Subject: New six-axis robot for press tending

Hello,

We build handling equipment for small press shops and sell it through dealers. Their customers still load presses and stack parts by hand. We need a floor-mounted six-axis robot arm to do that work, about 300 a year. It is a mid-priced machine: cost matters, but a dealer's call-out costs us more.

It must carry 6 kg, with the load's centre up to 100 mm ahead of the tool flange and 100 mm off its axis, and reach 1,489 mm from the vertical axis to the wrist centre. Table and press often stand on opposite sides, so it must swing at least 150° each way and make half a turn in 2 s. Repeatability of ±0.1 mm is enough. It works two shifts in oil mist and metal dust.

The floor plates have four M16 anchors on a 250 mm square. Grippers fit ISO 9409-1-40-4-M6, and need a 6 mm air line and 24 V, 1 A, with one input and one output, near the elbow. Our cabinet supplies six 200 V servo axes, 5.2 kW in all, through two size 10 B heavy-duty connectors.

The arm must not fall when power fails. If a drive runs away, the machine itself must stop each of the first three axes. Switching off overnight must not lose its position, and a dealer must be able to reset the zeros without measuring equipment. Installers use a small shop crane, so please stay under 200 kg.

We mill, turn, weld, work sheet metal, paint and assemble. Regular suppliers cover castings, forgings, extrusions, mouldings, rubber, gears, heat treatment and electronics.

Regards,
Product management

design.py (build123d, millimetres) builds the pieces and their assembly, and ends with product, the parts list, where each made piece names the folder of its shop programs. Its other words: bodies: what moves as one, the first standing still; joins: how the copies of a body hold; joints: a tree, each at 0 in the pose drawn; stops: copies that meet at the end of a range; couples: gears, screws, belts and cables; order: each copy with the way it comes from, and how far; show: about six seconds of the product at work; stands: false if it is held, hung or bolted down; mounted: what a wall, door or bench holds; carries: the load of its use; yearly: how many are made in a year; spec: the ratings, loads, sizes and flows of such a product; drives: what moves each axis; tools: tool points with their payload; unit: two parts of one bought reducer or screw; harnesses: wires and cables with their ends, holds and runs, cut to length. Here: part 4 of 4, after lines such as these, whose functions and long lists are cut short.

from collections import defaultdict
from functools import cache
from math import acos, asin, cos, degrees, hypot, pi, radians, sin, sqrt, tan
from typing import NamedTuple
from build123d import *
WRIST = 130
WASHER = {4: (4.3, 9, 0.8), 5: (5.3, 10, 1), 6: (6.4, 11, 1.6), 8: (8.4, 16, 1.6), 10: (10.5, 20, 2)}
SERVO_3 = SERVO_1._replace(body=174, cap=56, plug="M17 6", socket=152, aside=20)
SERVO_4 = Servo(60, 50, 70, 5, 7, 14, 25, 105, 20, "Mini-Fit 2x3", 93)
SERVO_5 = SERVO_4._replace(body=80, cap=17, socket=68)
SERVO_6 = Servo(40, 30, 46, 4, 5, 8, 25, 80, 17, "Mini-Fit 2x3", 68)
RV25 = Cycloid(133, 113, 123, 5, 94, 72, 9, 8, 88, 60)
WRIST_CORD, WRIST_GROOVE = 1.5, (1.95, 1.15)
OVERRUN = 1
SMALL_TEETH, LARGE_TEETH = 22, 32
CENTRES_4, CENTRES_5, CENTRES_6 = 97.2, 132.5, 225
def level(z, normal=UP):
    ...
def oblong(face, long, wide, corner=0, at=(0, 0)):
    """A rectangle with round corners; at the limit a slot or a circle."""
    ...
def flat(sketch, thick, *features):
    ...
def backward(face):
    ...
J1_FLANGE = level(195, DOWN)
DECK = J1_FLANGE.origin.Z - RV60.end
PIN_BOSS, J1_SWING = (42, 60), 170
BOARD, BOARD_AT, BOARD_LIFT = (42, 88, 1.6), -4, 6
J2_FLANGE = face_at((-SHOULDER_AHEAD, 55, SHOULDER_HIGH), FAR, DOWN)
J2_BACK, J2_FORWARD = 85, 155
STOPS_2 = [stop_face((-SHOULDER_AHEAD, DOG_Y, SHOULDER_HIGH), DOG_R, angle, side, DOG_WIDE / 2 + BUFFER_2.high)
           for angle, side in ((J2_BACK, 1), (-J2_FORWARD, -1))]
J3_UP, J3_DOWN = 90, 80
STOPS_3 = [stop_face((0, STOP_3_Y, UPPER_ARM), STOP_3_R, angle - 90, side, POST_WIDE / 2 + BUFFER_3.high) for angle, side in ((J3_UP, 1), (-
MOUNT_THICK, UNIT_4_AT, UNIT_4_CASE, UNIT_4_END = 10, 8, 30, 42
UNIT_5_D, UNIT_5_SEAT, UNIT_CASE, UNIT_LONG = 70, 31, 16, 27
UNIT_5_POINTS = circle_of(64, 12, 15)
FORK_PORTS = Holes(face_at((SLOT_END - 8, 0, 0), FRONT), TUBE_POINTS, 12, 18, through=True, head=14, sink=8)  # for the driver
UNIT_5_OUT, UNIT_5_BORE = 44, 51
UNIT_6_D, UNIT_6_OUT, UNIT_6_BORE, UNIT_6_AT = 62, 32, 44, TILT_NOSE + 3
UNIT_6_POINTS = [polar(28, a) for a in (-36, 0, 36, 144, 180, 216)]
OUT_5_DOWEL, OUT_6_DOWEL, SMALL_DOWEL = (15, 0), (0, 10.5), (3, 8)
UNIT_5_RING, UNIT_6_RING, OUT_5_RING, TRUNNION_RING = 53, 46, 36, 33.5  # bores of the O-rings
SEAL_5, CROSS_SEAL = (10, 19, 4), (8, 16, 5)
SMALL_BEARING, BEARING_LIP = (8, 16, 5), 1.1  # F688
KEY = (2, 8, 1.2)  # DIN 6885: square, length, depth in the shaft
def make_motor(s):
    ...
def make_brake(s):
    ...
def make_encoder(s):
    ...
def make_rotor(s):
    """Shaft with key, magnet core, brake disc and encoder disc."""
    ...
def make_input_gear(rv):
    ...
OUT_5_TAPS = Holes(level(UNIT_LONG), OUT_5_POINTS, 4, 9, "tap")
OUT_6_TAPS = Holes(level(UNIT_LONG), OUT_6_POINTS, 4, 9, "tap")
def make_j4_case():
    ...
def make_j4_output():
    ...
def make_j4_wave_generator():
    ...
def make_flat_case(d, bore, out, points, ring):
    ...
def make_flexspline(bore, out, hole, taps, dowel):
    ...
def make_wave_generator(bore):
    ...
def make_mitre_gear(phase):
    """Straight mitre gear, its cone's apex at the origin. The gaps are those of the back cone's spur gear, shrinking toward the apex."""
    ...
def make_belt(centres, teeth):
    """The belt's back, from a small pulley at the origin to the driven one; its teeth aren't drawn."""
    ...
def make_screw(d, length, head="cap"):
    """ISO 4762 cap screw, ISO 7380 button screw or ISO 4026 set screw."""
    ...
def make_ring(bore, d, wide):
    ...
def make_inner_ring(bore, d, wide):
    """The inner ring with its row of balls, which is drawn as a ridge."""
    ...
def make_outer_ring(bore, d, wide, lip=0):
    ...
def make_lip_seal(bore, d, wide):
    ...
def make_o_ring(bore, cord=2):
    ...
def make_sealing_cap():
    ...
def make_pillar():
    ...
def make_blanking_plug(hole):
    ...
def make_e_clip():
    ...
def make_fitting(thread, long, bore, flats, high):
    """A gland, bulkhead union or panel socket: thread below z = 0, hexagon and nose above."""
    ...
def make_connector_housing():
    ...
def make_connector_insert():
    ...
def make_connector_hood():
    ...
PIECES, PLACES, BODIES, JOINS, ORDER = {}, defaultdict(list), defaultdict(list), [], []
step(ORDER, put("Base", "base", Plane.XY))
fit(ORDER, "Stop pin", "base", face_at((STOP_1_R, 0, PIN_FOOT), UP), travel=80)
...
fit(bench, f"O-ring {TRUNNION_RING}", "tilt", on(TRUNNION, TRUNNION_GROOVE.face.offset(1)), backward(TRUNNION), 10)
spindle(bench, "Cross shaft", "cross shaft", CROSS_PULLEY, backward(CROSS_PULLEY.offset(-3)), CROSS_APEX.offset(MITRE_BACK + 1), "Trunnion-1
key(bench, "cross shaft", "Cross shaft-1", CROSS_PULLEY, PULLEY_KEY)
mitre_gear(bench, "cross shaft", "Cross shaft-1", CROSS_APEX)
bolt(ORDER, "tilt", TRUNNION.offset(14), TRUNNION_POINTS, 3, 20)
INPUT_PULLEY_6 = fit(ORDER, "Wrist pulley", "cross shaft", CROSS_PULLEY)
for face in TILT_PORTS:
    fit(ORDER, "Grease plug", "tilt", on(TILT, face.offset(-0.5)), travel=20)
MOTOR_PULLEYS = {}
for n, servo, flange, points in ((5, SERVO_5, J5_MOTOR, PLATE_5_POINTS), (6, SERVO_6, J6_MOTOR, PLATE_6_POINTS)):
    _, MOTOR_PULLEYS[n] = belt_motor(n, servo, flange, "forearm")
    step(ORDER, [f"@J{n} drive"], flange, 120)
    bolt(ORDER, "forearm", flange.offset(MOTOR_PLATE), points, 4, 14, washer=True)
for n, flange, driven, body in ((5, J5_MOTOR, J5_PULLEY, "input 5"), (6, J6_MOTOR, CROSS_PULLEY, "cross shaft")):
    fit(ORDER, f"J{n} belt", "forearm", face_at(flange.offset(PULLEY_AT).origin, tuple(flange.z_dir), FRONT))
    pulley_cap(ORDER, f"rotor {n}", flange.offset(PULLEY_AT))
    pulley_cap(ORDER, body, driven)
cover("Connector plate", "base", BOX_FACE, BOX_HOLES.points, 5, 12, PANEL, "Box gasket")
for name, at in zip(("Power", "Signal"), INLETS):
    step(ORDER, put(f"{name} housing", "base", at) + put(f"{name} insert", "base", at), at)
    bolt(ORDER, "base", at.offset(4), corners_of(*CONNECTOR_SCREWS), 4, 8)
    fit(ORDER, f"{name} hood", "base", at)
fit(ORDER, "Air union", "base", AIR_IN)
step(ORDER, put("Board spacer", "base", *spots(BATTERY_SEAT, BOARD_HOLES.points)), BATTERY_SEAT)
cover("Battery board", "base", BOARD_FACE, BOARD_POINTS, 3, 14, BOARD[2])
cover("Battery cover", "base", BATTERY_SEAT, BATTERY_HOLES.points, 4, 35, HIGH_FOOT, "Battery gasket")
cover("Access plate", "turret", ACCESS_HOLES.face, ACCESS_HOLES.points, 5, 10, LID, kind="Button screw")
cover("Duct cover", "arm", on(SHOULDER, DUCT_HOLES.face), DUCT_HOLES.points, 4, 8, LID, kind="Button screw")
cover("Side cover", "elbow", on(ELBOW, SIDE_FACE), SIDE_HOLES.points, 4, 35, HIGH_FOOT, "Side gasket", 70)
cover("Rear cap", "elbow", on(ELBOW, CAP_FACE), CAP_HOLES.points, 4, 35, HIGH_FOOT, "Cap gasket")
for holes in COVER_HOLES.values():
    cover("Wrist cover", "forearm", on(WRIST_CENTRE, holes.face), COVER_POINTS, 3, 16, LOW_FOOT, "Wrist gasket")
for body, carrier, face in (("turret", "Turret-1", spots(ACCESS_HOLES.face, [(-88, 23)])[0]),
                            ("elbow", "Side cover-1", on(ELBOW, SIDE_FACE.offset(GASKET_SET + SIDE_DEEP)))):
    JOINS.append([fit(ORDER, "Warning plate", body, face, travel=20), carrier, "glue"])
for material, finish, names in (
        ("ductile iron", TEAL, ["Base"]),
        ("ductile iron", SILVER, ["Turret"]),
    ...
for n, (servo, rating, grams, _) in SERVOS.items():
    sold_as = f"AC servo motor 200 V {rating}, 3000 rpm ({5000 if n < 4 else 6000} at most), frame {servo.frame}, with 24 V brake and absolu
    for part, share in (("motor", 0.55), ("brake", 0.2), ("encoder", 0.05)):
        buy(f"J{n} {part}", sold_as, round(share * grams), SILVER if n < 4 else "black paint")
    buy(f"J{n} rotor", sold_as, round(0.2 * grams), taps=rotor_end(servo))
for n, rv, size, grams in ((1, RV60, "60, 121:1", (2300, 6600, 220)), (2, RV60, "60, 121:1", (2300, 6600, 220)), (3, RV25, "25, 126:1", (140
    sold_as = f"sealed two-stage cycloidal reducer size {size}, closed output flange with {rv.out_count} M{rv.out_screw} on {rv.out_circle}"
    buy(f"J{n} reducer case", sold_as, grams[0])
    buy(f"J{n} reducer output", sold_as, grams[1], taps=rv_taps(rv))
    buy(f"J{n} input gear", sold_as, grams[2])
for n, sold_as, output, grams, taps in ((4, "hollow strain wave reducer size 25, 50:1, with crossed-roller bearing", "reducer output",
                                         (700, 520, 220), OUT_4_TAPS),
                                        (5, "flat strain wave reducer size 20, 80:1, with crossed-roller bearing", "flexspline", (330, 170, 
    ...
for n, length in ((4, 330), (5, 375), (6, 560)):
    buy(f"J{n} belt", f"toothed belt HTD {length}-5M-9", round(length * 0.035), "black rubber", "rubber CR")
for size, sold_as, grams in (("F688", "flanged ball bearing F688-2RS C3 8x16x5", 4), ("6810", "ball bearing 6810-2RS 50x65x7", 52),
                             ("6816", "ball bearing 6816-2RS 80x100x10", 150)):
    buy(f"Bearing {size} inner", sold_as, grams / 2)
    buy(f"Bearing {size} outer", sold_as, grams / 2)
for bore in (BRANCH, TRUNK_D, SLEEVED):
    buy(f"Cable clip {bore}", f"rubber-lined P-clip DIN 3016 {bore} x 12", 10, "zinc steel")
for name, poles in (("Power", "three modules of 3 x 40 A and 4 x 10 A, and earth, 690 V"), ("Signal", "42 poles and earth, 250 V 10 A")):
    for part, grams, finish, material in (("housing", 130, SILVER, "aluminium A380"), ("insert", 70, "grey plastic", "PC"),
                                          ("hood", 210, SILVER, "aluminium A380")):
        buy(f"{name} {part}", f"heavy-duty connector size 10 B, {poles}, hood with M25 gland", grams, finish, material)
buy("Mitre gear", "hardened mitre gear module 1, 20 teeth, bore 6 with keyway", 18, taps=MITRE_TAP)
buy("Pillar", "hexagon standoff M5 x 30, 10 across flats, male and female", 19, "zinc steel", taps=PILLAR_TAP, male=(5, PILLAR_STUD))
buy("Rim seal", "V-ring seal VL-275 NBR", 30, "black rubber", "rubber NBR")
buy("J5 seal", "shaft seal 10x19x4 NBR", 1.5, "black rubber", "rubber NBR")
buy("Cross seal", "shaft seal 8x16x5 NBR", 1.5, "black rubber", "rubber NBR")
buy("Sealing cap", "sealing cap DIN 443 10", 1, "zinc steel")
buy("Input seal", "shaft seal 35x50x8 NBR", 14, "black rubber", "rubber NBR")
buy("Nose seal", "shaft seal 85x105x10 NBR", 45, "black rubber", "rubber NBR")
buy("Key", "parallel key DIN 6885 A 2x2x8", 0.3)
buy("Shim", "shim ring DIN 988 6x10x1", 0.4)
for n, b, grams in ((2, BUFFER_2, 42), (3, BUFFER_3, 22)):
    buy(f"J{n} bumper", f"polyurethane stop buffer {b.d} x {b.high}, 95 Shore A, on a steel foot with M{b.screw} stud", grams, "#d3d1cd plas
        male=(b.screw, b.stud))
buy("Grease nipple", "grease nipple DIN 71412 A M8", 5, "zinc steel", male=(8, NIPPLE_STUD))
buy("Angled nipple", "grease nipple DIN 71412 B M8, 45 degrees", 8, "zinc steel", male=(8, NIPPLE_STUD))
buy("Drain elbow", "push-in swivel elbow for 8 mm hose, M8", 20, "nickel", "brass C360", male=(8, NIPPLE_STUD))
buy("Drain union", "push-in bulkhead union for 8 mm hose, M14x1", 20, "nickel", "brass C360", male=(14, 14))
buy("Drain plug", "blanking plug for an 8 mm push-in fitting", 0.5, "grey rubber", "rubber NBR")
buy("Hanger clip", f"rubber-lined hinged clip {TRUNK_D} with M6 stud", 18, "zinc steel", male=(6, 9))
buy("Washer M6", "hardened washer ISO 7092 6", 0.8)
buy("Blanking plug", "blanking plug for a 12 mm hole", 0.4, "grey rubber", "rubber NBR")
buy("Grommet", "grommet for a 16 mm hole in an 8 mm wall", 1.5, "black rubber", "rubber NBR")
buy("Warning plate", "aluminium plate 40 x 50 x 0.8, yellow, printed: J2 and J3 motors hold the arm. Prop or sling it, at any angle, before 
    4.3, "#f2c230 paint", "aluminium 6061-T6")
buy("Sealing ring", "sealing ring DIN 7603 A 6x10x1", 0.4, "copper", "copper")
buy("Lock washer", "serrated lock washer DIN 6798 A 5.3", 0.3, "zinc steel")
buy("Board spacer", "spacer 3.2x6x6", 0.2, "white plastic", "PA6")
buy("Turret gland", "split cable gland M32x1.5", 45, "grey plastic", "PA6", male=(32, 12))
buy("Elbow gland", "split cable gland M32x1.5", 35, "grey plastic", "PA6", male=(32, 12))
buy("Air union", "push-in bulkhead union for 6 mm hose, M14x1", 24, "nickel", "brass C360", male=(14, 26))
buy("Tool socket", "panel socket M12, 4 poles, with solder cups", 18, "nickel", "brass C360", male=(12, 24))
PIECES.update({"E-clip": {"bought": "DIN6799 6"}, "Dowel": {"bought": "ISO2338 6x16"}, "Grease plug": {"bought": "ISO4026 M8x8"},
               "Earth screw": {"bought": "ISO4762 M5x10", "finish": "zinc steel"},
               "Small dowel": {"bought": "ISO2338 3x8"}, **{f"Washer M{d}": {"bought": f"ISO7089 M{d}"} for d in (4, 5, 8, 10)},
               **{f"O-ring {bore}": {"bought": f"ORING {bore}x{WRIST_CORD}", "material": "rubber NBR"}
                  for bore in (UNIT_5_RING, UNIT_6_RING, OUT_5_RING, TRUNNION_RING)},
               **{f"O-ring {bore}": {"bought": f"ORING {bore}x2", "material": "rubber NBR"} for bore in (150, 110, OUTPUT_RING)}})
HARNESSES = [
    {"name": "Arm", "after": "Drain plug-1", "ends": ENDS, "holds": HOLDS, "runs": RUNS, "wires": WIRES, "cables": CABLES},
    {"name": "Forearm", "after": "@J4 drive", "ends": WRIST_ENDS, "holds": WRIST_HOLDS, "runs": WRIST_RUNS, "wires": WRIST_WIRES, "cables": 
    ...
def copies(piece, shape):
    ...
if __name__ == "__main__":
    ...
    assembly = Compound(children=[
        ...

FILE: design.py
        *copies("Tool socket", make_fitting(12, 24, 8, 16, 14)),  # Tool socket
        *copies("J3 motor", make_motor(SERVO_3)),  # J3 motor
        *copies("J3 brake", make_brake(SERVO_3)),  # J3 brake
        *copies("J3 encoder", make_encoder(SERVO_3)),  # J3 encoder
        *copies("J3 rotor", make_rotor(SERVO_3)),  # J3 rotor
        *copies("J3 input gear", make_input_gear(RV25)),  # J3 input gear
        *copies("J4 reducer case", make_j4_case()),  # J4 reducer case
        *copies("J4 reducer output", make_j4_output()),  # J4 reducer output
        *copies("J4 wave generator", make_j4_wave_generator()),  # J4 wave generator
        *copies("Bearing 6816 inner", make_inner_ring(80, 100, 10)),  # Bearing 6816 inner
        *copies("Bearing 6816 outer", make_outer_ring(80, 100, 10)),  # Bearing 6816 outer
        *copies("Nose seal", make_lip_seal(85, 105, 10)),  # Nose seal
        *copies("J4 motor", make_motor(SERVO_4)),  # J4 motor
        *copies("J4 brake", make_brake(SERVO_4)),  # J4 brake
        *copies("J4 encoder", make_encoder(SERVO_4)),  # J4 encoder
        *copies("J4 rotor", make_rotor(SERVO_4)),  # J4 rotor
        *copies("J4 belt", make_belt(CENTRES_4, LARGE_TEETH)),  # J4 belt
        *copies("Pillar", make_pillar()),  # Pillar
        *copies("Washer M4", make_ring(*WASHER[4])),  # Washer M4
        *copies("Washer M5", make_ring(*WASHER[5])),  # Washer M5
        *copies("Washer M6", make_ring(*WASHER[6])),  # Washer M6
        *copies("Washer M8", make_ring(*WASHER[8])),  # Washer M8
        *copies("Washer M10", make_ring(*WASHER[10])),  # Washer M10
        *copies("Blanking plug", make_blanking_plug(FORK_PORTS.d)),  # Blanking plug
        *copies("Bearing F688 inner", make_inner_ring(*SMALL_BEARING)),  # Bearing F688 inner
        *copies("Bearing F688 outer", make_outer_ring(*SMALL_BEARING, BEARING_LIP)),  # Bearing F688 outer
        *copies("J5 reducer case", make_flat_case(UNIT_5_D, UNIT_5_BORE, UNIT_5_OUT, UNIT_5_POINTS, UNIT_5_RING)),  # J5 reducer case
        *copies("J5 flexspline", make_flexspline(UNIT_5_BORE, UNIT_5_OUT, 20, OUT_5_TAPS, OUT_5_DOWEL)),  # J5 flexspline
        *copies("Key", flat(oblong(Plane.XY, KEY[1], KEY[0], KEY[0] / 2), KEY[0])),  # Key
        *copies("J5 wave generator", make_wave_generator(UNIT_5_BORE)),  # J5 wave generator
        *copies("J6 wave generator", make_wave_generator(UNIT_6_BORE)),  # J6 wave generator
        *copies("E-clip", make_e_clip()),  # E-clip
        *copies("J5 seal", make_lip_seal(*SEAL_5)),  # J5 seal
        *copies("Cross seal", make_lip_seal(*CROSS_SEAL)),  # Cross seal
        *copies("Sealing cap", make_sealing_cap()),  # Sealing cap
        *copies("O-ring 53", make_o_ring(UNIT_5_RING, WRIST_CORD)),  # O-ring 53
        *copies("O-ring 46", make_o_ring(UNIT_6_RING, WRIST_CORD)),  # O-ring 46
        *copies("O-ring 36", make_o_ring(OUT_5_RING, WRIST_CORD)),  # O-ring 36
        *copies("O-ring 33.5", make_o_ring(TRUNNION_RING, WRIST_CORD)),  # O-ring 33.5
        *copies("Shim", make_ring(6, 10, 1)),  # Shim
        *copies("Mitre gear", make_mitre_gear(0.25)),  # Mitre gear
        *copies("J6 reducer case", make_flat_case(UNIT_6_D, UNIT_6_BORE, UNIT_6_OUT, UNIT_6_POINTS, UNIT_6_RING)),  # J6 reducer case
        *copies("J6 flexspline", make_flexspline(UNIT_6_BORE, UNIT_6_OUT, 10, OUT_6_TAPS, OUT_6_DOWEL)),  # J6 flexspline
        *copies("Bearing 6810 inner", make_inner_ring(50, 65, 7)),  # Bearing 6810 inner
        *copies("Bearing 6810 outer", make_outer_ring(50, 65, 7)),  # Bearing 6810 outer
        *copies("J5 motor", make_motor(SERVO_5)),  # J5 motor
        *copies("J5 brake", make_brake(SERVO_5)),  # J5 brake
        *copies("J5 encoder", make_encoder(SERVO_5)),  # J5 encoder
        *copies("J5 rotor", make_rotor(SERVO_5)),  # J5 rotor
        *copies("J6 motor", make_motor(SERVO_6)),  # J6 motor
        *copies("J6 brake", make_brake(SERVO_6)),  # J6 brake
        *copies("J6 encoder", make_encoder(SERVO_6)),  # J6 encoder
        *copies("J6 rotor", make_rotor(SERVO_6)),  # J6 rotor
        *copies("J5 belt", make_belt(CENTRES_5, SMALL_TEETH)),  # J5 belt
        *copies("J6 belt", make_belt(CENTRES_6, SMALL_TEETH)),  # J6 belt
        *copies("Power housing", make_connector_housing()),  # Power housing
        *copies("Signal housing", make_connector_housing()),  # Signal housing
        *copies("Power insert", make_connector_insert()),  # Power insert
        *copies("Signal insert", make_connector_insert()),  # Signal insert
        *copies("Power hood", make_connector_hood()),  # Power hood
        *copies("Signal hood", make_connector_hood()),  # Signal hood
        *copies("Board spacer", make_ring(3.2, 6, BOARD_LIFT)),  # Board spacer
        *copies("Screw M3x6", make_screw(3, 6)),  # Screw M3x6
        *copies("Set screw M3x4", make_screw(3, 4, "none")),  # Set screw M3x4
        *copies("Button screw M4x6", make_screw(4, 6, "button")),  # Button screw M4x6
        *copies("Set screw M6x12", make_screw(6, 12, "none")),  # Set screw M6x12
        *copies("Button screw M3x8", make_screw(3, 8, "button")),  # Button screw M3x8
        *copies("Screw M3x14", make_screw(3, 14)),  # Screw M3x14
        *copies("Screw M3x16", make_screw(3, 16)),  # Screw M3x16
        *copies("Screw M3x20", make_screw(3, 20)),  # Screw M3x20
        *copies("Screw M3x25", make_screw(3, 25)),  # Screw M3x25
        *copies("Screw M4x8", make_screw(4, 8)),  # Screw M4x8
        *copies("Button screw M4x8", make_screw(4, 8, "button")),  # Button screw M4x8
        *copies("Screw M4x10", make_screw(4, 10)),  # Screw M4x10
        *copies("Screw M4x12", make_screw(4, 12)),  # Screw M4x12
        *copies("Screw M4x14", make_screw(4, 14)),  # Screw M4x14
        *copies("Screw M4x35", make_screw(4, 35)),  # Screw M4x35
        *copies("Screw M4x45", make_screw(4, 45)),  # Screw M4x45
        *copies("Screw M5x6", make_screw(5, 6)),  # Screw M5x6
        *copies("Screw M5x8", make_screw(5, 8)),  # Screw M5x8
        *copies("Button screw M5x10", make_screw(5, 10, "button")),  # Button screw M5x10
        *copies("Screw M5x12", make_screw(5, 12)),  # Screw M5x12
        *copies("Screw M5x14", make_screw(5, 14)),  # Screw M5x14
        *copies("Screw M5x20", make_screw(5, 20)),  # Screw M5x20
        *copies("Screw M5x30", make_screw(5, 30)),  # Screw M5x30
        *copies("Screw M6x20", make_screw(6, 20)),  # Screw M6x20
        *copies("Screw M6x30", make_screw(6, 30)),  # Screw M6x30
        *copies("Screw M6x35", make_screw(6, 35)),  # Screw M6x35
        *copies("Screw M6x90", make_screw(6, 90)),  # Screw M6x90
        *copies("Screw M8x25", make_screw(8, 25)),  # Screw M8x25
        *copies("Screw M8x35", make_screw(8, 35)),  # Screw M8x35
        *copies("Screw M8x40", make_screw(8, 40)),  # Screw M8x40
        *copies("Screw M10x40", make_screw(10, 40)),  # Screw M10x40
    ])


def hinge(name, on_body, moves, face, limits=None):
    return {"name": name, "type": "hinge", "on": on_body, "moves": moves, "at": list(face.origin), "axis": list(face.z_dir),
            **({"range": limits} if limits else {})}


def drive(n, rated, peak, speed, **more):
    return {"joint": f"J{n}", "by": [f"J{n} motor-1", f"J{n} rotor-1"], "rated": rated, "peak": peak, "speed": speed, "brake": True, **more}


product = {
    "name": "Six-axis handling robot, 6 kg",
    "yearly": 300,

    "pieces": PIECES,
    "bodies": dict(BODIES),
    "joins": JOINS,
    "joints": [
        hinge("J1", "base", "turret", level(DECK + 40), [-J1_SWING, J1_SWING]),
        hinge("J2", "turret", "arm", J2_FLANGE.offset(56), [-J2_FORWARD, J2_BACK]),
        hinge("J3", "arm", "elbow", J3_AXIS.offset(96), [-J3_DOWN, J3_UP]),
        hinge("J4", "elbow", "forearm", J4_AXIS.offset(UNIT_4_CASE), [-210, 210]),
        hinge("J5", "forearm", "tilt", CROSS_APEX, [-130, 130]),
        hinge("J6", "tilt", "flange", J6_UNIT.offset(19), [-2700, 2700]),
        hinge("J1 motor", "turret", "rotor 1", backward(J1_FLANGE)),
        hinge("J2 motor", "turret", "rotor 2", J2_FLANGE),
        hinge("J3 motor", "elbow", "rotor 3", J3_AXIS),
        hinge("J4 input", "elbow", "input 4", J4_AXIS.offset(UNIT_4_AT)),
        hinge("J4 motor", "elbow", "rotor 4", J4_MOTOR),
        hinge("J5 input", "forearm", "input 5", J5_UNIT),
        hinge("J5 motor", "forearm", "rotor 5", backward(J5_MOTOR)),
        hinge("J6 input", "tilt", "input 6", J6_UNIT),
        hinge("J6 cross shaft", "tilt", "cross shaft", CROSS_APEX.offset(35)),
        hinge("J6 motor", "forearm", "rotor 6", J6_MOTOR)],
    "couples": [
        {"follows": "J1 motor", "drive": "J1", "ratio": -121, "between": ["J1 input gear-1", "J1 reducer output-1"], "unit": True},
        {"follows": "J2 motor", "drive": "J2", "ratio": 121, "between": ["J2 input gear-1", "J2 reducer output-1"], "unit": True},
        {"follows": "J3 motor", "drive": "J3", "ratio": -126, "between": ["J3 input gear-1", "J3 reducer output-1"], "unit": True},
        {"follows": "J4 input", "drive": "J4", "ratio": 51, "between": ["J4 wave generator-1", "J4 reducer output-1"], "unit": True},
        {"follows": "J4 motor", "drive": "J4 input", "between": [PULLEY_4, "J4 pulley-1"], "belt": "J4 belt-1"},
        {"follows": "J5 input", "drive": "J5", "ratio": -80, "between": ["J5 wave generator-1", "J5 flexspline-1"], "unit": True},
        {"follows": "J5 motor", "drive": "J5 input", "between": [MOTOR_PULLEYS[5], INPUT_PULLEY_5], "belt": "J5 belt-1"},
        {"follows": "J6 input", "drive": "J6", "ratio": -50, "between": ["J6 wave generator-1", "J6 flexspline-1"], "unit": True},
        {"follows": "J6 cross shaft", "drive": "J6 input", "ratio": -1, "between": ["Mitre gear-2", "Mitre gear-1"]},
        # The J6 motor also turns one degree for each degree of J5, which the controller adds; this couple leaves that out
        {"follows": "J6 motor", "drive": "J6 cross shaft", "between": [MOTOR_PULLEYS[6], INPUT_PULLEY_6], "belt": "J6 belt-1"}],
    "stops": [{"joint": joint, "at": side * (end + OVERRUN), "between": between} for joint, side, end, *between in (
        ("J1", 1, J1_SWING, "Turret-1", "Stop pin-1"), ("J1", -1, J1_SWING, "Turret-1", "Stop pin-1"),
        ("J2", 1, J2_BACK, "Upper arm-1", "J2 bumper-1"), ("J2", -1, J2_FORWARD, "Upper arm-1", "J2 bumper-2"),
        ("J3", 1, J3_UP, "J3 bumper-1", "Upper arm-1"), ("J3", -1, J3_DOWN, "J3 bumper-2", "Upper arm-1"))],
    "drives": [drive(1, 480, 1400, 140), drive(2, 600, 1500, 160), drive(3, 245, 612, 170),
               drive(4, 39, 98, 450), drive(5, 24, 51, 375), drive(6, 10, 23, 550, **{"with": "J5"})],
    "tools": [{"on": "Tool flange-1", "at": list(TILT.offset(WRIST).origin), "payload_kg": 6}],
    "harnesses": HARNESSES,
    "order": ORDER,
    "show": [
        {"move": {"J1": 50, "J2": -30, "J3": 5, "J5": -65, "J6": 90}, "seconds": 1.2},
        {"move": {"J2": -50, "J3": 0, "J5": -40}, "seconds": 0.7},
        {"move": {"J2": -10, "J3": 10, "J5": -90}, "seconds": 0.8},
        {"move": {"J1": -125, "J2": 10, "J3": -25, "J4": 180, "J5": -15, "J6": -90}, "seconds": 1.8},
        {"move": {"J2": -35, "J3": 35, "J5": 0}, "seconds": 0.8},
        {"move": {"J1": 0, "J2": 0, "J3": 0, "J4": 0, "J6": 0}, "seconds": 1.5}],
    "stands": False,
    "mounted": ["Base-1"],
    "spec": {"grams": 160000,
             "volts": 200, "watts": 5200,
             "mates": [["Tool flange-1", "PCD 40"], ["Base-1", "holes 250"]]},
    "carries": [{"on": ["Tool flange-1"], "newtons": 60}],
}
